We need our own high-voltage fuse link for distribution transformers. Switchgear builders and utilities buy these in threes, and at the moment we buy them in and resell them. It has to carry 40 A all day in 40 °C air on 24 kV, 50 Hz networks, lose no more than 120 W, clear faults up to 63 kA and anything from 160 A upwards. It clips into DIN 43625 bases: contact barrels 45 mm across and 33 mm long, shoulders 442 mm apart. Some go outdoors in clean country air, down to -25 °C, so I want the light-pollution figure of 16 mm of surface per kV between live ends. Keep it under 2.5 kg, because people lift it out with one hand on a grip.

When a link goes, it has to trip the load switch through a flap on its axis. That's the medium striker class in IEC 60282-1: 20 to 40 mm of travel and 0.5 to 1.5 J over the first 20 mm. I also want at least 20 N of push all the way. It must then stay out against an 80 N push, and a fitter should see from a couple of metres which one has gone. It must also trip if a long overload is just cooking the link, before the outside passes 220 °C.

Plan on 30,000 a year at about €30 each to make. We're an ordinary electrical component shop: machining, presses, wire and spring work, moulding, welding, soldering and plating, assembly benches. We have the usual suppliers for castings, technical ceramics, plastics, rubber, composites, fasteners and printed goods. Single use, nothing to service.

The designer's answer:

**What the network and the base demand**

The base fixes the outside: two 45 mm barrels, 33 mm long, with shoulders 442 mm apart, so 508 mm overall. At 16 mm/kV, 24 kV needs 384 mm of surface between the caps. That leaves 58 mm of the 442 for both collars together.

Inside, the fuse must raise more voltage than the supply. Phase to earth, the peak is 24/√3 × √2 = 19.6 kV. A short arc in sand gives roughly 100 V, so about 200 must burn in series, and more is better. The first pole to clear an unearthed three-phase fault sees half as much again, 29.4 kV.

The striker needs stored energy that survives years of heat. It also needs two triggers: a blown element, and a link that is too hot.

**Fitting a metre of silver into 406 mm**

Straight ribbons are the simplest layout. Between the end terminals there are 406 mm, and with holes 3.8 mm apart that gives about 106 necks, or 10.6 kV. That is too little. So the ribbons are wound: 10.5 turns at a 38.5 mm lead, with 84 spans of three holes each. Each ribbon has 252 necks in about 960 mm, for some 25 kV as the arcs start.

A smooth round former would touch the ribbon all along one face, where sand should quench the arc. A star core with eight ribs touches it only at the tips. In mid-span the ribbon stands 2.2 mm clear of the core's root.

Four fine silver ribbons, 1.8 x 0.08 mm with 1.2 mm holes, share the current. The necks total 4 × 0.6 × 0.08 = 0.19 mm², or 210 A/mm² at 40 A. Cold resistance is estimated at 42 mΩ. That is 67 W cold, and about 100 W once the silver is near 150 °C. The silver weighs about 5 g; every other conductor on the main path is silver-plated copper, which serves the cost aim.

**A body that takes heat, weather and pressure**

A wound glass-epoxy tube is tougher than ceramic, but the body may approach 200 °C before the thermal trip, and it stands in sun and rain. Glazed porcelain tolerates both.

A 60 mm tube with a 47 mm bore would cool better. It would add about 0.46 kg of sand and 0.22 kg of porcelain, taking the link to some 2.8 kg. The tube is therefore 50 mm outside and 37 mm inside, which leaves about 4 mm of sand outside the ribbons even with the core to one side.

The tube is turned green from an extruded blank, glazed and fired. Its seats, grooves and ends are then ground, because firing shrinkage cannot hold a bonded fit.

**Caps: drawn, then rolled in place**

Turning a cap from 52 mm copper bar would start with about 0.94 kg of metal for a 70 g part. Two of those would eat a large share of €30. The caps are deep-drawn instead, in 1 mm copper, and both ends use the same cap.

Each collar reaches 16 mm over the tube. It is bonded with silicone, and its rim is rolled 1 mm inward behind a 45° flank in the porcelain. A silicone ring in the same groove keeps water out. The barrel's outer end is rolled over a drawn lid, so arc pressure meets folded metal and not only sealant.

**Four tabs that carry, centre and seat**

A drawn copper shell is cemented on each end of the core, and the ribbons are welded to it. A stamped connector on the shell's end has four 6 x 0.8 mm tabs. At 19.2 mm² they carry 2.1 A/mm². While straight they pass through the tube, and their roots keep the winding central. They are then spread and welded to the cap's barrel, and their ends support the lid from inside.

**A striker on the axis**

A small explosive charge is compact, but it ages in heat and brings transport rules. Its push also fades where the flap still needs 20 N. A spring is predictable. This one has 1.2 mm wire, 50 working coils and a rate of about 1.34 N/mm. Compressed by 59 mm it gives 79 N; after 35 mm of travel, 32 N. Over the first 20 mm it delivers (79 + 52)/2 × 0.02 = 1.3 J.

Placed wholly beyond the core, the striker's housing would cost 42 mm of winding, a tenth of the necks. The core is hollow, so the 14 mm striker housing reaches into its bore.

One straight stainless wire, 0.5 mm thick, holds the spring along its axis at 79/0.196 = 400 MPa. It lies in a path parallel to the ribbons, in series with a 7.4 Ω nichrome coil. With about 8 Ω in all, the path takes 2.5 V/8 Ω = 0.3 A at full load. When the ribbons open, the current moves to this path. The holding wire has the smaller section, 0.20 against 0.28 mm², and should part first.

For overheating, the wire's anchor rod is soldered into a brass sleeve inside the winding. The solder melts at 221 °C and carries 79/(π × 2.5 × 30) = 0.34 MPa. Whether it creeps over years near 150 °C isn't shown: loaded joints must be aged at that heat, and the sleeve lengthened if the rod slips. The rod then follows the pin up a ceramic guide.

The pin is red anodised aluminium. Its skirt stops against a bead in the housing, and four spring tines close behind it.

**How the remaining pieces are made**

- Lids and shells are drawn, with radii at every corner. Connectors, washer and filler disc are stamped.
- The core and spring guide are extruded and fired; the bush is dry-pressed, so it has no undercut.
- The pin is impact-extruded, the spring seat cold-headed, and the housing, sleeve and rod sawn from tube.
- The ribbons are punched from slit strip, the catch is blanked and folded, the spring coiled, and the wires headed or bent. Rim seals are compression-moulded and labels die-cut.
- The only catalogue part is the pin's 10 x 2 mm silicone O-ring.

**Order of assembly**

1. Weld connectors to shells, cement them on the core, wind and weld the ribbons.
2. Slide the core into the tube. Fit rim seals and caps, roll the collars, spread and weld the tabs.
3. Braze the empty housing into its lid. Load O-ring, catch, pin (already crimped on its seat, with the holding wire threaded), spring and washer, and roll the rear lip. Thread bush and release over the wire, press the pin 5 mm deeper and head the wire's free end.
4. Weld the feed wire to the release, draw it through the core, roll in the striker lid and weld the wire's far end.
5. Roll in the closing lid, vibrate in 0.478 litres of sand, solder on the filler disc and apply the labels.

**Check against the brief**

- Barrels 45 mm, shoulders 442 mm: met. The 33 mm barrel length includes the rolled nose; about 27 mm is parallel.
- Surface between caps: met, 408 mm against 384 mm. Medium pollution, at 20 mm/kV, would need 480 mm, so this link is for clean air only.
- Mass: met, 2.1 kg against 2.5 kg; porcelain is about 0.93 kg of it and sand 0.76 kg.
- Outdoors to -25 °C: to be tested; rim seals and O-ring are silicone, and the lids are set in sealant.
- 40 A and 120 W: to be tested; estimate 100 W.
- 63 kA and 160 A: to be tested. The first 25 kV of arc voltage beats 19.6 kV but not 29.4 kV, so the arcs must lengthen as they burn back. That gain has to be calculated first, and the ribbons given more necks if it falls short. Estimated lowest clearing current is 140 A.
- Striker travel: met, 35 mm against 20 to 40 mm.
- Striker energy: to be tested; the spring gives 1.3 J before friction.
- 20 N throughout: to be tested. Of the final 32 N, seal and tines may take 10 N, which leaves 2 N spare. Just 1.5 mm of set in the hot spring would use that up, so its relaxation must be worked out and its free length raised to suit, within the 1.5 J.
- Staying out against 80 N: to be tested. The spring bears 33 N, leaving 12 N per tine; a free-tipped tine should buckle near 36 N.
- Trip below 220 °C outside: to be tested; estimate 195 °C.
- Visible when blown: to be tested at two metres; about 34 mm of red pin stands out of the end.
- €30 at 30,000 a year: not costed; suppliers' prices and bench times are needed before release. Drawn copper, one cap for both ends and little silver serve it.

Two more points stay open. The holding wire runs hot on overload, an estimated 560 °C against 650 °C where it parts, so an early trip must be ruled out by test; if the wire creeps, the nichrome coil needs more ohms. The polyester rating label sits on a tube that may reach 140 °C, above the film's usual 130 °C class. It must become polyimide film or a fired-on mark, and its ageing needs a trial.

design.py (build123d, millimetres) builds the pieces and their assembly, and ends with product, the parts list, where each made piece names the folder of its shop programs. Its other words: bodies: what moves as one, the first standing still; joins: how the copies of a body hold; joints: a tree, each at 0 in the pose drawn; holds_by: the pair that keeps a setting, or hand, or load; stops: copies that meet at the end of a range; springs: their two ends; order: each copy with the way it comes from, and how far; show: about six seconds of the product at work; bends: pressed aside as the other moves; in_place: wound, tied or threaded where it sits; yearly: how many are made in a year; spec: the ratings, loads, sizes and flows of such a product; tools: tool points with their payload; fills: oil, gas, sand, potting or vacuum in a vessel, not drawn.

FILE: design.py
"""HH back-up fuse link, 10/24 kV, 40 A, with a spring striker and a thermal release."""
from math import atan2, cos, degrees, hypot, pi, radians, sin, sqrt, tan

from build123d import *


# Caps: the barrels sit in clips to DIN 43625
CONTACT_D, CONTACT_L, BODY_L = 45, 33, 442
CAP_T = 1
COLLAR_D, COLLAR_L, COLLAR_R = 52, 17, 2
RIM_L, RIM_IN = 3, 1  # the collar's rim, rolled down the flank of the tube's groove
NOSE_R, NOSE_ANGLE, NOSE_LAND = 5, 70, 0.1  # the barrel's end, rolled over the lid

# Tube and rim seals
TUBE_D, TUBE_L = 50, BODY_L - 2 * CAP_T
TUBE_BORE, TUBE_SEAT_D, TUBE_CHAMFER = 37, 49.7, 1
GROOVE_D, GROOVE_R = 45.4, 0.5
SEAL_BORE, SEAL_W, SEAL_T = 44.6, 3.2, 1.7  # stretched 2% in its groove
BEAD_W, BEAD_D = 1.5, 51  # the part of the seal beyond the collar

# Lids and labels
LID_T, LID_L, LID_PLAY = 0.8, 10, 0.1  # the play takes the sealant
DISH_D, DISH_FLOOR_D, DISH_DEPTH = 27, 22, 1.5
FILLER_D = 21
FILLER_T, FILL_HOLE = 0.5, 14
SOCKET_L, SOCKET_PLAY = 3, 0.1  # the play takes the braze
LABEL_L, LABEL_R, LABEL_ANGLE, END_LABEL_D = 112, 4, 65, 35
LABEL_W, FILM_T = 60, 0.15
PAPER_T = 0.08  # tears at about a third of the striker's force

# Star core, shells and connectors
CORE_L, CORE_BORE, CORE_ROOT_D = 426, 16.5, 20.5
RIBS, RIB_R, RIB_ROOT_R = 8, 0.8, 1.5
CORE_SEAT_D, CORE_SEAT_L, CORE_CHAMFER = 23.8, 10.5, 0.8
SHELL_D, SHELL_L, SHELL_T, SHELL_HOLE = 25, 10.5, 0.5, 16
TABS, TAB_W, TAB_T, TAB_BEND_R, TAB_CORNER_R = 4, 6, 0.8, 1, 1
SKID_R, SKID_L, RAMP_L = 17.5, 14, 8  # the tabs' roots ride in the tube and keep the ribbons off it

# Elements: 252 necks in each ribbon, about 42 milliohms for the four
ELEMENTS, RIBBON_W, RIBBON_T = 4, 1.8, 0.08
LEAD, BAYS, RIBBON_LAP = 38.5, 84, 2.5  # a bay is the span from rib to rib
BAY_HOLES, RIBBON_HOLE = 3, 1.2

# Striker, medium class to IEC 60282-1: 79 N armed, 32 N out, 1.3 J over the first 20 mm; it latches out
STROKE, WITHSTAND = 35, 80
PIN_D, PIN_L, PIN_T, PIN_R, SKIRT_D, PIN_HOLE, PIN_SUNK = 10, 48, 0.7, 1.5, 11.4, 10.6, 0.5
HOUSING_D, HOUSING_T, HOUSING_HOLE, HOUSING_SUNK, HOUSING_BEND_R = 14, 0.5, 10, 1.1, 0.8
GLAND_L, STOP_DEPTH, ORING_CORD = 3.4, 1.4, 2
CATCH_BORE, CATCH_T, CATCH_FLAT, CATCH_SEAM, CATCH_PLAY = 11.7, 0.3, 3, 0.3, 0.1
TINES, TINE_L, TINE_W, TINE_ANGLE, TINE_BEND_R, TINE_FOOT, LATCH_PLAY = 4, 8, 2.8, 4.5, 2, 1, 0.8
SPRING_D, SPRING_WIRE, SPRING_COILS, SPRING_FREE, SPRING_L = 8, 1.2, 50, 131, 72
SEAT_D, SEAT_L, SEAT_R, NECK_D, NECK_L, RECESS_D, RECESS_L = 8.5, 7.5, 0.3, 7.8, 2, 4, 4.5
CRIMP_W, CRIMP_DEPTH = 2.2, 0.4
WASHER_D, WASHER_BORE, WASHER_T = 12.6, 5.2, 1
GUIDE_D, GUIDE_BORE, GUIDE_L = 5, 3, 72
BUSH_D, BUSH_L, BUSH_SOCKET_D, BUSH_SOCKET_L, BUSH_CHAMFER = 12, 15, 5.2, 6, 0.3
RELEASE_D, RELEASE_BORE, RELEASE_L, ROD_D, ROD_L = 5, 2.6, 30, 2.5, 36
WIRE_D, WIRE_HOLE, HEAD_D, HEAD_L = 0.5, 0.6, 1, 0.3
FEED_D, WIRE_BEND_R, WIRE_LAP = 0.6, 1, 12
COIL_R, COIL_PITCH, COIL_TURNS = 4, 4.5, 73  # 7.4 ohms, which spare the holding wire until the ribbons open

# Places along the axis, from the middle of the link
MITRE = tan(radians(45 / 2))  # a 45 degree bend lies this far on, per thickness, on a wall's other face
TUBE_END = TUBE_L / 2
SEAL_AT = BODY_L / 2 - COLLAR_L - BEAD_W
FLANK_AT, FLANK_R = SEAL_AT + BEAD_W + RIM_L - RIM_IN + MITRE * CAP_T, COLLAR_D / 2 - RIM_IN - CAP_T
NOSE_L = NOSE_R * sin(radians(NOSE_ANGLE))
LID_AT = BODY_L / 2 + CONTACT_L - NOSE_L + NOSE_R - CAP_T
SHELL_AT = CORE_L / 2 + SHELL_T
HOUSING_AT, PIN_AT = LID_AT - HOUSING_SUNK, LID_AT - PIN_SUNK
STOP_AT = HOUSING_AT - GLAND_L - 2 * STOP_DEPTH - MITRE * HOUSING_T
SEAT_AT = PIN_AT - PIN_T - SEAT_L
SPRING_AT = SEAT_AT - SPRING_L
BUSH_AT = SPRING_AT - WASHER_T - HOUSING_T
RELEASE_AT = BUSH_AT - BUSH_L + BUSH_SOCKET_L - RELEASE_L
FEED_AT = RELEASE_AT + WIRE_LAP

# Lengths that follow from them
TAB_L = LID_AT - LID_L - LID_PLAY - SHELL_AT
HOUSING_R, HOUSING_L = HOUSING_D / 2, HOUSING_AT - BUSH_AT
PIN_NOSE_L = PIN_AT + STROKE - STOP_AT - (HOUSING_R - HOUSING_T - PIN_D / 2)
CATCH_L, TINE_TIP = STOP_AT - CATCH_PLAY - SPRING_AT, PIN_AT + STROKE - PIN_L - LATCH_PLAY - SPRING_AT
CATCH_BEND_R = (CATCH_BORE - CATCH_FLAT / MITRE) / 2
WIRE_L = SEAT_AT + SEAT_L - RECESS_L - RELEASE_AT
COIL_L = COIL_TURNS * COIL_PITCH
FEED_L = FEED_AT + SHELL_AT + TAB_T + FEED_D / 2
FEED_LEAD = (FEED_L - COIL_L) / 2
FEED_X = sqrt(((RELEASE_D + FEED_D) / 2) ** 2 - WIRE_BEND_R ** 2)

# The ribbon's way round the core: its straight spans lie level with the shells
RIB_ANGLE = 360 / RIBS
RIB_CIRCLE_R = (SHELL_D / 2 - RIB_R) / cos(radians(RIB_ANGLE / 2))
SPAN = 2 * RIB_CIRCLE_R * sin(radians(RIB_ANGLE / 2))
BAY_ROUND, BAY_RISE = SPAN + radians(RIB_ANGLE) * (RIB_R + RIBBON_T / 2), LEAD / RIBS
BAY_L, SLOPE = hypot(BAY_ROUND, BAY_RISE), BAY_RISE / BAY_ROUND
RIBBON_H = RIBBON_W * BAY_L / BAY_ROUND

# Outer faces of the drawn pieces, from the closed end to the rim: (radius, height, corner radius)
CAP_SHOULDER = [(CONTACT_D / 2, 0, CAP_T), (COLLAR_D / 2, 0, COLLAR_R)]
LID_R = (CONTACT_D - LID_PLAY) / 2 - CAP_T
LID_WALL = [(0, -DISH_DEPTH), (DISH_FLOOR_D / 2, -DISH_DEPTH, 2 * LID_T), (DISH_D / 2, 0, 3 * LID_T),
            (LID_R, 0, NOSE_R - CAP_T), (LID_R, -LID_L)]
SHELL_WALL = [(0, 0), (SHELL_D / 2, 0, 3 * SHELL_T), (SHELL_D / 2, -SHELL_L)]
SOCKET_R = (HOUSING_D + SOCKET_PLAY) / 2
SOCKET_WALL = [(SOCKET_R, -DISH_DEPTH - SOCKET_L), (SOCKET_R, -DISH_DEPTH, 1.5 * LID_T), *LID_WALL[1:]]
HOUSING_STOP = [(HOUSING_R, -GLAND_L, HOUSING_BEND_R),
                (HOUSING_R - STOP_DEPTH, -GLAND_L - STOP_DEPTH, HOUSING_BEND_R - HOUSING_T),
                (HOUSING_R, -GLAND_L - 2 * STOP_DEPTH, HOUSING_BEND_R)]
HOUSING_WALL = [(PIN_HOLE / 2, 0), (HOUSING_R, 0, HOUSING_BEND_R), *HOUSING_STOP,
                (HOUSING_R, -HOUSING_L, HOUSING_BEND_R), (HOUSING_HOLE / 2, -HOUSING_L)]
CRIMP_Z = NECK_L / 2 - SEAT_L - PIN_T
PIN_CRIMP = [(PIN_D / 2, CRIMP_Z + CRIMP_W / 2, 1.5 * PIN_T), (PIN_D / 2 - CRIMP_DEPTH, CRIMP_Z, PIN_T / 2),
             (PIN_D / 2, CRIMP_Z - CRIMP_W / 2, 1.5 * PIN_T)]
PIN_WALL = [(0, 0), (PIN_D / 2, 0, PIN_R), (PIN_D / 2, -PIN_NOSE_L, PIN_T),
            (SKIRT_D / 2, -PIN_NOSE_L - (SKIRT_D - PIN_D) / 2, 1.5 * PIN_T), (SKIRT_D / 2, -PIN_L)]
SEAT_FACE = [(0, 0), (NECK_D / 2, 0, SEAT_R), (NECK_D / 2, NECK_L - SEAT_R, SEAT_R),
             (SEAT_D / 2, NECK_L + SEAT_R, SEAT_R), (SEAT_D / 2, SEAT_L, PIN_R - PIN_T), (RECESS_D / 2, SEAT_L, SEAT_R),
             (RECESS_D / 4, SEAT_L - RECESS_L, SEAT_R), (0, SEAT_L - RECESS_L)]


def drawn(wall, thickness):
    """A round shell of even thickness inside the given outer face."""
    with BuildPart() as shell:
        with BuildSketch(Plane.XZ):
            with BuildLine():
                FilletPolyline([p[:2] for p in wall], radius=[p[2] for p in wall[1:-1]])
                outer = wire()
                inner = offset(amount=thickness, side=Side.RIGHT, closed=False, mode=Mode.ADD).wire()
                for end in (outer @ 0, outer @ 1):
                    Line(end, inner.vertices().sort_by_distance(end)[0])
            make_face()
        revolve(axis=Axis.Z)
    return shell.part


def make_tube(stock=0):
    """Porcelain body; stock is left on the grooves, seats and ends for grinding."""
    end, groove_r, flank_r, seat_r = (size + stock for size in (TUBE_END, GROOVE_D / 2, FLANK_R, TUBE_SEAT_D / 2))
    with BuildPart() as tube:
        with BuildSketch(Plane.XZ) as section:
            Polygon((TUBE_BORE / 2, 0), (TUBE_D / 2, 0), (TUBE_D / 2, SEAL_AT), (groove_r, SEAL_AT),
                    (groove_r, FLANK_AT), (flank_r, FLANK_AT), (seat_r, FLANK_AT + seat_r - flank_r),
                    (seat_r, end), (TUBE_BORE / 2, end), align=None)
            fillet(section.vertices().group_by(Axis.X)[1], GROOVE_R)
            chamfer(section.vertices().group_by(Axis.Y)[-1].sort_by(Axis.X)[-1], TUBE_CHAMFER + 2 * stock)
            mirror(about=Plane.XZ)
        revolve(axis=Axis.Z)
    return tube.part


def make_cap():
    """Contact cap with both ends rolled; its shoulder is at z = 0."""
    r, turn = CONTACT_D / 2, radians(NOSE_ANGLE)
    leg = NOSE_R * sin(turn) / (1 + cos(turn))
    corner = CONTACT_L - NOSE_L + leg
    lip = (r - (leg + NOSE_LAND) * sin(turn), corner + (leg + NOSE_LAND) * cos(turn))
    rim = [(COLLAR_D / 2, RIM_L - COLLAR_L, 1.5 * CAP_T), (COLLAR_D / 2 - RIM_IN, RIM_L - RIM_IN - COLLAR_L, CAP_T / 2),
           (COLLAR_D / 2 - RIM_IN, -COLLAR_L)]
    return drawn([lip, (r, corner, NOSE_R), *CAP_SHOULDER, *rim], CAP_T)


def make_rim_seal():
    """Drawn at its free size. Its band lies under the tube's seat, and the collar's rim squeezes it by a quarter."""
    r = SEAL_BORE / 2
    with BuildPart() as seal:
        with BuildSketch(Plane.XZ) as section:
            Polygon((r, 0), (BEAD_D / 2, 0), (BEAD_D / 2, BEAD_W), (r + SEAL_T, BEAD_W), (r + SEAL_T, SEAL_W),
                    (r, SEAL_W), align=None)
            fillet(section.vertices().group_by(Axis.Y)[0], GROOVE_R)
        revolve(axis=Axis.Z)
    return seal.part


def pierced(wall, thickness, hole):
    """A drawn shell with a hole in its floor."""
    with BuildPart() as shell:
        add(drawn(wall, thickness))
        Hole(hole / 2)
    return shell.part


def disc(diameter, thickness):
    with BuildPart() as part:
        with BuildSketch():
            Circle(diameter / 2)
        extrude(amount=thickness)
    return part.part


def make_closing_lid():
    """Rolled in first; the sand is poured, vibrated and topped up through its hole."""
    return pierced(LID_WALL, LID_T, FILL_HOLE)


def make_filler_disc():
    """Soldered into the closing lid's dish, over the packed sand."""
    return disc(FILLER_D, FILLER_T)


def make_striker_lid():
    """The housing is brazed into its socket."""
    return drawn(SOCKET_WALL, LID_T)


def make_rating_label():
    """Film wrapped on the tube, from +x onward."""
    r = (TUBE_D + FILM_T) / 2
    with BuildPart() as label:
        with BuildSketch(Plane.XZ):
            with Locations((r, 0)):
                Rectangle(FILM_T, LABEL_L)
        revolve(axis=Axis.Z, revolution_arc=degrees(LABEL_W / r))
        for along, side in ((LABEL_R, -1), (LABEL_W - LABEL_R, 1)):
            with BuildSketch(Plane.YZ.rotated((0, 0, degrees(along / r))).offset(r)):
                with Locations((side * LABEL_R, 0)):
                    Rectangle(2 * LABEL_R, LABEL_L)
                SlotOverall(LABEL_L, 2 * LABEL_R, rotation=90, mode=Mode.SUBTRACT)
            extrude(amount=LABEL_R, both=True, mode=Mode.SUBTRACT)
    return label.part


def make_striker_label():
    """A sticker that marks the striker's end. The pin tears it; the O-ring behind it keeps the weather out."""
    return disc(END_LABEL_D, PAPER_T)


def make_star_core(stock=0):
    """Hollow star core; stock is left on the shells' seats for grinding."""
    seat_r, end = CORE_SEAT_D / 2 + stock, CORE_L / 2 + stock
    with BuildPart() as core:
        with BuildSketch():
            Circle(CORE_ROOT_D / 2)
            with PolarLocations(RIB_CIRCLE_R / 2, RIBS):
                SlotCenterToCenter(RIB_CIRCLE_R, 2 * RIB_R)
            fillet([v for v in vertices() if hypot(v.X, v.Y) < RIB_CIRCLE_R], RIB_ROOT_R)
            Circle(CORE_BORE / 2, mode=Mode.SUBTRACT)
        extrude(amount=end, both=True)
        with BuildSketch(Plane.XZ):
            lead_in = CORE_CHAMFER + 2 * stock
            Polygon((seat_r, CORE_L / 2 - CORE_SEAT_L), (SHELL_D, CORE_L / 2 - CORE_SEAT_L), (SHELL_D, end),
                    (seat_r - lead_in, end), (seat_r, end - lead_in), align=None)
            mirror(about=Plane.XZ)
        revolve(axis=Axis.Z, mode=Mode.SUBTRACT)
    return core.part


def make_core_shell():
    return pierced(SHELL_WALL, SHELL_T, SHELL_HOLE)


def make_connector():
    """A ring on the shell's end. Its tabs pass through the tube, are spread to the cap's barrel, and seat the lid."""
    barrel_r, bend_r = CONTACT_D / 2 - CAP_T, TAB_BEND_R + TAB_T
    cup = drawn([(barrel_r, TAB_L), (barrel_r, SKID_L + RAMP_L, bend_r), (SKID_R, SKID_L, TAB_BEND_R),
                 (SKID_R, 0, bend_r), (SHELL_HOLE / 2, 0)], TAB_T)
    with BuildPart() as connector:
        add(cup)
        with BuildSketch():
            Rectangle(SHELL_D, SHELL_D)
            chamfer(vertices(), (SHELL_D - TAB_W) / 2)
            with PolarLocations(barrel_r, TABS):
                Rectangle(SHELL_D, TAB_W)
        extrude(amount=TAB_L, mode=Mode.INTERSECT)
        fillet(edges().filter_by(GeomType.LINE).group_by(Axis.Z)[-1], TAB_CORNER_R)
    return connector.part


def make_element():
    """Perforated ribbon: straight from rib to rib, bent over each, and tangent to a shell at both ends."""
    with BuildSketch(Plane.XZ) as section:
        with Locations(((SHELL_D + RIBBON_T) / 2, 0)):
            Rectangle(RIBBON_T, RIBBON_H)
    half = Vector(0, 1, SLOPE) * SPAN / 2
    with BuildPart() as span:
        extrude(section.sketch, half.length, dir=half, both=True)
        with BuildSketch(Plane.YZ.rotated((degrees(atan2(BAY_RISE, BAY_ROUND)), 0, 0))):
            with GridLocations(BAY_L / BAY_HOLES, 0, BAY_HOLES, 1):
                Circle(RIBBON_HOLE / 2)
        extrude(amount=SHELL_D, mode=Mode.SUBTRACT)
    rib, rise = Pos(half + (SHELL_D / 2 - RIB_R, 0, 0)), BAY_RISE - SPAN * SLOPE
    stations = [rib * Pos(Z=rise * k / 4) * Rot(Z=RIB_ANGLE * k / 4) * Pos(X=RIB_R - SHELL_D / 2) for k in range(5)]
    with BuildPart() as bend:
        loft([station * section.sketch for station in stations])
    with BuildPart() as tail:
        extrude(Pos(-half) * section.sketch, half.length + RIBBON_LAP, dir=half)
    bays = [Pos(Z=n * BAY_RISE) * Rot(Z=n * RIB_ANGLE) for n in (k - (BAYS + 1) / 2 for k in range(BAYS + 2))]
    with BuildPart() as element:
        add([*[bay * span.part for bay in bays[1:-1]], *[bay * bend.part for bay in bays[:-1]],
             bays[-1] * tail.part, Rot(X=180) * bays[-1] * tail.part])
    return element.part


def make_striker_housing():
    """Stock tube. A rolled bead stops the pin, the front lip keeps the O-ring and the rear lip carries the washer."""
    return drawn(HOUSING_WALL, HOUSING_T)


def make_striker_pin():
    """Crimped into the spring seat's neck; its skirt runs in the catch and stops against the housing's bead."""
    return drawn([*PIN_WALL[:2], *PIN_CRIMP, *PIN_WALL[2:]], PIN_T)


def make_striker_catch():
    """A split liner that stands on the washer. The skirt presses its tines aside, and they spring in behind it."""
    r, root = CATCH_BORE / 2, TINE_TIP - TINE_L
    with BuildPart() as tine:
        with BuildSketch(Plane.XZ):
            with BuildLine():
                foot = Line((r + CATCH_T / 2, root - TINE_FOOT), (r + CATCH_T / 2, root))
                PolarLine(foot @ 1, TINE_L, 90 + TINE_ANGLE)
                fillet(vertices().sort_by(Axis.Y)[1], TINE_BEND_R + CATCH_T / 2)
            trace(line_width=CATCH_T)
        extrude(amount=TINE_W / 2, both=True)
    with BuildPart() as catch:
        with BuildSketch():
            RegularPolygon(r - CATCH_BEND_R, 2 * TINES, major_radius=False, rotation=90 / TINES)
            bore = offset(amount=CATCH_BEND_R)
            offset(amount=CATCH_T)
            add(bore, mode=Mode.SUBTRACT)
            with PolarLocations(r, 1, 180 / TINES):
                Rectangle(r, CATCH_SEAM, mode=Mode.SUBTRACT)
        extrude(amount=CATCH_L)
        with BuildSketch(Plane.XY.offset(root - TINE_FOOT)):  # four posts run on between the tines
            Circle(HOUSING_R)
            with PolarLocations(r, TINES, 180 / TINES):
                Rectangle(r, TINE_W, mode=Mode.SUBTRACT)
        extrude(amount=CATCH_L, mode=Mode.SUBTRACT)
        with PolarLocations(0, TINES):
            add(tine.part)
    return catch.part


def ring(outside, bore, length):
    with BuildPart() as part:
        with BuildSketch():
            Circle(outside / 2)
            Circle(bore / 2, mode=Mode.SUBTRACT)
        extrude(amount=length)
    return part.part


def make_striker_spring():
    return ring(SPRING_D, SPRING_D - 2 * SPRING_WIRE, SPRING_L)


def make_washer():
    return ring(WASHER_D, WASHER_BORE, WASHER_T)


def make_spring_guide():
    """Keeps the spring straight, and insulates the holding wire from it."""
    return ring(GUIDE_D, GUIDE_BORE, GUIDE_L)


def make_thermal_release():
    """A sleeve in the hot core, near 150 C at rated current. The solder that holds the rod in it melts at 221 C."""
    return ring(RELEASE_D, RELEASE_BORE, RELEASE_L)


def make_release_rod():
    """Anchors the holding wire; once freed, it follows the pin up the guide's bore."""
    return ring(ROD_D, WIRE_HOLE, ROD_L)


def make_spring_seat():
    """Takes the spring on its neck and the holding wire's head at the bottom of its funnel."""
    with BuildPart() as seat:
        with BuildSketch(Plane.XZ):
            with BuildLine():
                FilletPolyline([p[:2] for p in SEAT_FACE], radius=[p[2] for p in SEAT_FACE[1:-1]])
                Line(SEAT_FACE[0], SEAT_FACE[-1])
            make_face()
        revolve(axis=Axis.Z)
        Hole(WIRE_HOLE / 2)
    return seat.part


def make_bush():
    """Alike at both ends. It holds guide and release in line, and insulates the release from the housing."""
    with BuildPart() as bush:
        Cylinder(BUSH_D / 2, BUSH_L)
        with Locations(*faces().filter_by(Plane.XY)):
            CounterBoreHole(GUIDE_BORE / 2, BUSH_SOCKET_D / 2, BUSH_SOCKET_L)
        rims = edges().group_by(Axis.Z)
        chamfer(rims[0] + rims[-1], BUSH_CHAMFER)
    return bush.part


def make_striker_seal():
    """A greased O-ring on the pin, drawn at its free size."""
    with BuildPart() as seal:
        Torus((PIN_D + ORING_CORD) / 2, ORING_CORD / 2)
    return seal.part


def make_holding_wire(fitted=True):
    """Straight, with a cold-formed head at each end; the inner head is upset once the spring is compressed."""
    tail = 0 if fitted else HEAD_L * (HEAD_D / WIRE_D) ** 2
    with BuildPart() as holding:
        with BuildSketch(Plane.XY.offset(-tail)):
            Circle(WIRE_D / 2)
        extrude(amount=tail + WIRE_L)
        for z in (WIRE_L, -HEAD_L) if fitted else (WIRE_L,):
            with BuildSketch(Plane.XY.offset(z)):
                Circle(HEAD_D / 2)
            extrude(amount=HEAD_L)
    return holding.part


def round_wire(path, coiled=False):
    with BuildPart() as part:
        with BuildSketch(Plane(path @ 0, z_dir=path % 0)):
            Circle(FEED_D / 2)
        sweep(path=path, is_frenet=coiled)
    return part.part


def make_feed_wire(fitted=True):
    """An open coil in the core's bore. Once fitted, its end is bent down onto the far connector."""
    side, coil = WIRE_BEND_R, Helix(COIL_PITCH, COIL_PITCH, COIL_R)
    rise = side / tan(atan2(2 * pi * COIL_R, COIL_PITCH) / 2)
    with BuildLine() as start:
        lead = Line((0, 0, 0), (0, 0, FEED_LEAD - rise))
        TangentArc(lead @ 1, (0, side, FEED_LEAD), tangent=lead % 1)
    with BuildLine() as end:
        out = TangentArc((0, side, FEED_LEAD + COIL_L), (0, 2 * side, FEED_LEAD + COIL_L + rise), tangent=coil % 1)
        knee = Vector(0, 2 * side, FEED_L)
        if fitted:
            FilletPolyline(out @ 1, knee, knee + (WIRE_LAP, 0, 0), radius=WIRE_BEND_R)
        else:
            Line(out @ 1, knee + (0, 0, WIRE_LAP))
    turn, leads = round_wire(coil, coiled=True), [round_wire(start.wire()), round_wire(end.wire())]
    with BuildPart() as feed:
        add([Pos(-COIL_R, side, FEED_LEAD + k * COIL_PITCH) * turn for k in range(COIL_TURNS)] + leads)
    return feed.part


if __name__ == "__main__":
    right = Pos(Z=COLLAR_D / 2) * Rot(Y=90)
    left = right * Rot(Y=180)  # the striker's end
    cap, rim_seal, shell, connector = make_cap(), make_rim_seal(), make_core_shell(), make_connector()
    element = make_element()
    assembly = Compound(children=[
        right * make_tube(),  # Tube-1
        *[end * Pos(Z=BODY_L / 2) * cap for end in (left, right)],  # Cap
        *[end * Pos(Z=SEAL_AT) * rim_seal for end in (left, right)],  # Rim seal
        right * Pos(Z=LID_AT) * make_closing_lid(),  # Closing lid-1
        right * Pos(Z=LID_AT - DISH_DEPTH) * make_filler_disc(),  # Filler disc-1
        right * make_star_core(),  # Star core-1
        *[end * Pos(Z=SHELL_AT) * shell for end in (left, right)],  # Core shell
        *[end * Pos(Z=SHELL_AT) * connector for end in (left, right)],  # Connector
        *[right * Rot(Z=360 * k / ELEMENTS) * element for k in range(ELEMENTS)],  # Element
        left * Pos(Z=LID_AT) * make_striker_lid(),  # Striker lid-1
        left * Pos(Z=HOUSING_AT) * make_striker_housing(),  # Striker housing-1
        left * Pos(Z=HOUSING_AT - GLAND_L / 2) * make_striker_seal(),  # Striker seal-1
        left * Pos(Z=SPRING_AT) * make_striker_catch(),  # Striker catch-1
        left * Pos(Z=PIN_AT) * make_striker_pin(),  # Striker pin-1
        left * Pos(Z=SEAT_AT) * make_spring_seat(),  # Spring seat-1
        left * Pos(Z=SPRING_AT) * make_striker_spring(),  # Striker spring-1
        left * Pos(Z=SPRING_AT - WASHER_T) * make_washer(),  # Washer-1
        left * Pos(Z=BUSH_AT - BUSH_SOCKET_L) * make_spring_guide(),  # Spring guide-1
        left * Pos(Z=BUSH_AT - BUSH_L / 2) * make_bush(),  # Bush-1
        left * Pos(Z=RELEASE_AT) * make_thermal_release(),  # Thermal release-1
        left * Pos(Z=RELEASE_AT) * make_release_rod(),  # Release rod-1
        left * Pos(Z=RELEASE_AT) * make_holding_wire(),  # Holding wire-1
        right * Pos(FEED_X, -WIRE_BEND_R, -FEED_AT) * make_feed_wire(),  # Feed wire-1
        left * Pos(Z=LID_AT) * make_striker_label(),  # Striker label-1
        right * Pos(Z=LABEL_L / 2 - SEAL_AT) * Rot(Z=LABEL_ANGLE) * make_rating_label(),  # Rating label-1
    ])


def made(name, material, finish, **more):
    return {name: {"folder": name.lower().replace(" ", "_"), "material": material, "finish": finish, **more}}


def on_axis(x):
    return [x, 0, COLLAR_D / 2]


def put(copy, side, travel):
    return {"put": [copy], "from": [side, 0, 0], "travel": travel}


ENDS = (1, 2)
RIBBONS = [f"Element-{k + 1}" for k in range(ELEMENTS)]

product = {
    "name": "HH medium-voltage fuse link, 10/24 kV, 40 A",
    "yearly": 30000,
    "pieces": {
        **made("Tube", "porcelain", "#2b1a17 glaze"),
        **made("Cap", "copper ETP", "silver", set=True),
        **made("Rim seal", "silicone", "white rubber"),
        **made("Closing lid", "copper ETP", "silver"),
        **made("Filler disc", "copper ETP", "silver"),
        **made("Star core", "ceramic C410", "#e8e0cc ceramic"),
        **made("Core shell", "copper ETP", "silver"),
        **made("Connector", "copper ETP", "silver", set=True),
        **made("Element", "fine silver", "silver", flexible=True),
        **made("Striker lid", "copper ETP", "silver"),
        **made("Striker housing", "brass C260", "silver", set=True),
        **made("Striker catch", "stainless spring steel 301", "stainless steel", flexible=True),
        **made("Striker pin", "aluminium 3003-H14", "red anodised aluminium", set=True),
        **made("Spring seat", "brass C260", "brass"),
        **made("Striker spring", "spring steel", "zinc steel"),  # chrome-silicon wire, heat-set
        **made("Washer", "brass C260", "brass"),
        **made("Spring guide", "ceramic steatite", "#e8e0cc ceramic"),
        **made("Bush", "ceramic steatite", "#e8e0cc ceramic"),
        **made("Thermal release", "brass C260", "brass"),
        **made("Release rod", "brass C260", "brass"),
        **made("Holding wire", "stainless spring steel 301", "stainless steel", set=True),  # half-hard, as for spokes
        **made("Feed wire", "nichrome", "stainless steel", set=True),
        **made("Striker label", "kraft paper", "#d5dde3 paper"),
        **made("Rating label", "polyester film", "#fff030 plastic"),
        "Striker seal": {"bought": f"ORING {PIN_D}x{ORING_CORD}", "material": "silicone"},  # 50 Shore A, for low drag
    },
    "bodies": {"link": ["Tube-1"], "pin": ["Striker pin-1", "Spring seat-1"]},
    "joins": [
        *[[f"Core shell-{n}", "Star core-1", "glue"] for n in ENDS],  # ceramic cement
        ["Spring guide-1", "Bush-1", "glue"],  # ceramic cement
        # All welds are resistance welds between tungsten electrodes; the silver plate alloys with the copper
        *[[ribbon, f"Core shell-{n}", "weld"] for ribbon in RIBBONS for n in ENDS],
        *[[f"Connector-{n}", f"{other}-{n}", "weld"] for other in ("Core shell", "Cap") for n in ENDS],
        # Silicone adhesive fills the collar's gap; its rim is rolled onto the groove's flank and the rim seal
        *[[f"Cap-{n}", "Tube-1", how] for n in ENDS for how in ("crimp", "glue")],
        *[[f"Cap-{n}", lid, how] for n, lid in zip(ENDS, ("Striker lid-1", "Closing lid-1"))
          for how in ("crimp", "glue")],  # sealant round the skirt; the rolled nose bears on bare metal
        ["Filler disc-1", "Closing lid-1", "solder"],
        ["Striker housing-1", "Striker lid-1", "solder"],  # silver-brazed all round while the housing is empty
        ["Striker pin-1", "Spring seat-1", "crimp"],
        ["Release rod-1", "Thermal release-1", "solder"],  # eutectic Sn96.5Ag3.5, at 0.34 MPa of shear
        ["Holding wire-1", "Release rod-1", "stake"],
        ["Feed wire-1", "Thermal release-1", "weld"],
        ["Feed wire-1", "Connector-2", "weld"],
        ["Striker label-1", "Striker lid-1", "glue"],
        ["Rating label-1", "Tube-1", "glue"],
    ],
    # The firing current runs through feed wire, release, holding wire, seat, spring, washer, housing and lid.
    # The striker fires once: the holding wire or the release's solder melts, and the pin tears the label.
    "joints": [{"name": "striker", "type": "slide", "on": "link", "moves": "pin", "at": on_axis(-PIN_AT),
                "axis": [-1, 0, 0], "range": [0, STROKE], "holds_by": ["Holding wire-1", "Spring seat-1"]}],
    "stops": [{"joint": "striker", "at": STROKE, "between": ["Striker pin-1", "Striker housing-1"]}],
    "bends": [["Striker catch-1", "Striker pin-1"]],
    "springs": [{"copy": "Striker spring-1", "from": ["link", on_axis(-SPRING_AT)], "to": ["pin", on_axis(-SEAT_AT)]}],
    # One fill of sand takes all the free room in the tube and both caps
    "fills": [{"in": vessel, "of": "quartz sand", "litres": litres}
              for vessel, litres in (("Tube-1", 0.393), ("Cap-1", 0.04), ("Cap-2", 0.045))],
    "order": [
        # Shell and connector are welded off the core, where both electrodes reach
        *[{"group": f"terminal {n}", "steps": [{"put": [f"Core shell-{n}"]}, put(f"Connector-{n}", side, 20)]}
          for n, side in zip(ENDS, (-1, 1))],
        {"group": "winding", "steps": [
            {"put": ["Star core-1"]}, put("@terminal 1", -1, 20), put("@terminal 2", 1, 20),
            {"put": RIBBONS, "in_place": "wound"}]},
        {"group": "plunger", "steps": [
            {"put": ["Spring seat-1"]}, put("Holding wire-1", -1, 130), put("Striker pin-1", -1, 60)]},
        {"group": "insulator", "steps": [{"put": ["Bush-1"]}, put("Spring guide-1", -1, 10)]},
        {"group": "release", "steps": [{"put": ["Thermal release-1"]}, put("Release rod-1", -1, 40)]},
        # A jig keeps the pin in while the rear lip is rolled, and presses it 5 deeper while the wire is headed
        {"group": "striker", "steps": [
            {"put": ["Striker lid-1"]}, put("Striker housing-1", 1, 20), put("Striker seal-1", -1, 10),
            put("Striker catch-1", 1, 90), put("@plunger", 1, 90), put("Striker spring-1", 1, 130),
            put("Washer-1", 1, 50), put("@insulator", 1, 120), put("@release", 1, 50), put("Feed wire-1", 1, 20)]},
        {"put": ["Tube-1"]}, put("@winding", -1, 500), put("Rim seal-1", -1, 60), put("Rim seal-2", 1, 60),
        put("Cap-1", -1, 60), put("Cap-2", 1, 60),  # mandrels that stop on the caps centre the core and spread the tabs
        put("@striker", -1, 500), put("Closing lid-1", 1, 20),
        put("Filler disc-1", 1, 10),  # the sand goes in before it, up to the brim
        put("Striker label-1", -1, 10),
        {"put": ["Rating label-1"], "from": [0, 1, 1], "travel": 30},
    ],
    "show": [{"move": {"striker": 0}, "seconds": 1.5}, {"move": {"striker": STROKE}, "seconds": 1.5},
             {"move": {"striker": STROKE}, "seconds": 3}],
    "spec": {"mates": [["Cap-1", "HV fuse 442"], ["Cap-2", "HV fuse 442"]],
             "swap": {"pull": [0, 0, 1], "grip": "Tube-1", "live": False, "tools": False},
             "volts": 24000, "amps": 40, "hz": 50, "ka": 63, "bil_kv": 125, "watts_lost": 100, "cooling": "AN",
             "size": [BODY_L + 2 * CONTACT_L, COLLAR_D, COLLAR_D], "grams": 2100, "use": "outdoor",
             # The spring drives the pin against the 20 N of the medium class; the catch then bears the push back
             "loads": [{"joint": "striker", "newtons": WITHSTAND}],
             "work": [{"drive": "striker", "by": "spring", "out": "striker", "travel": STROKE, "newtons": 20}]},
}
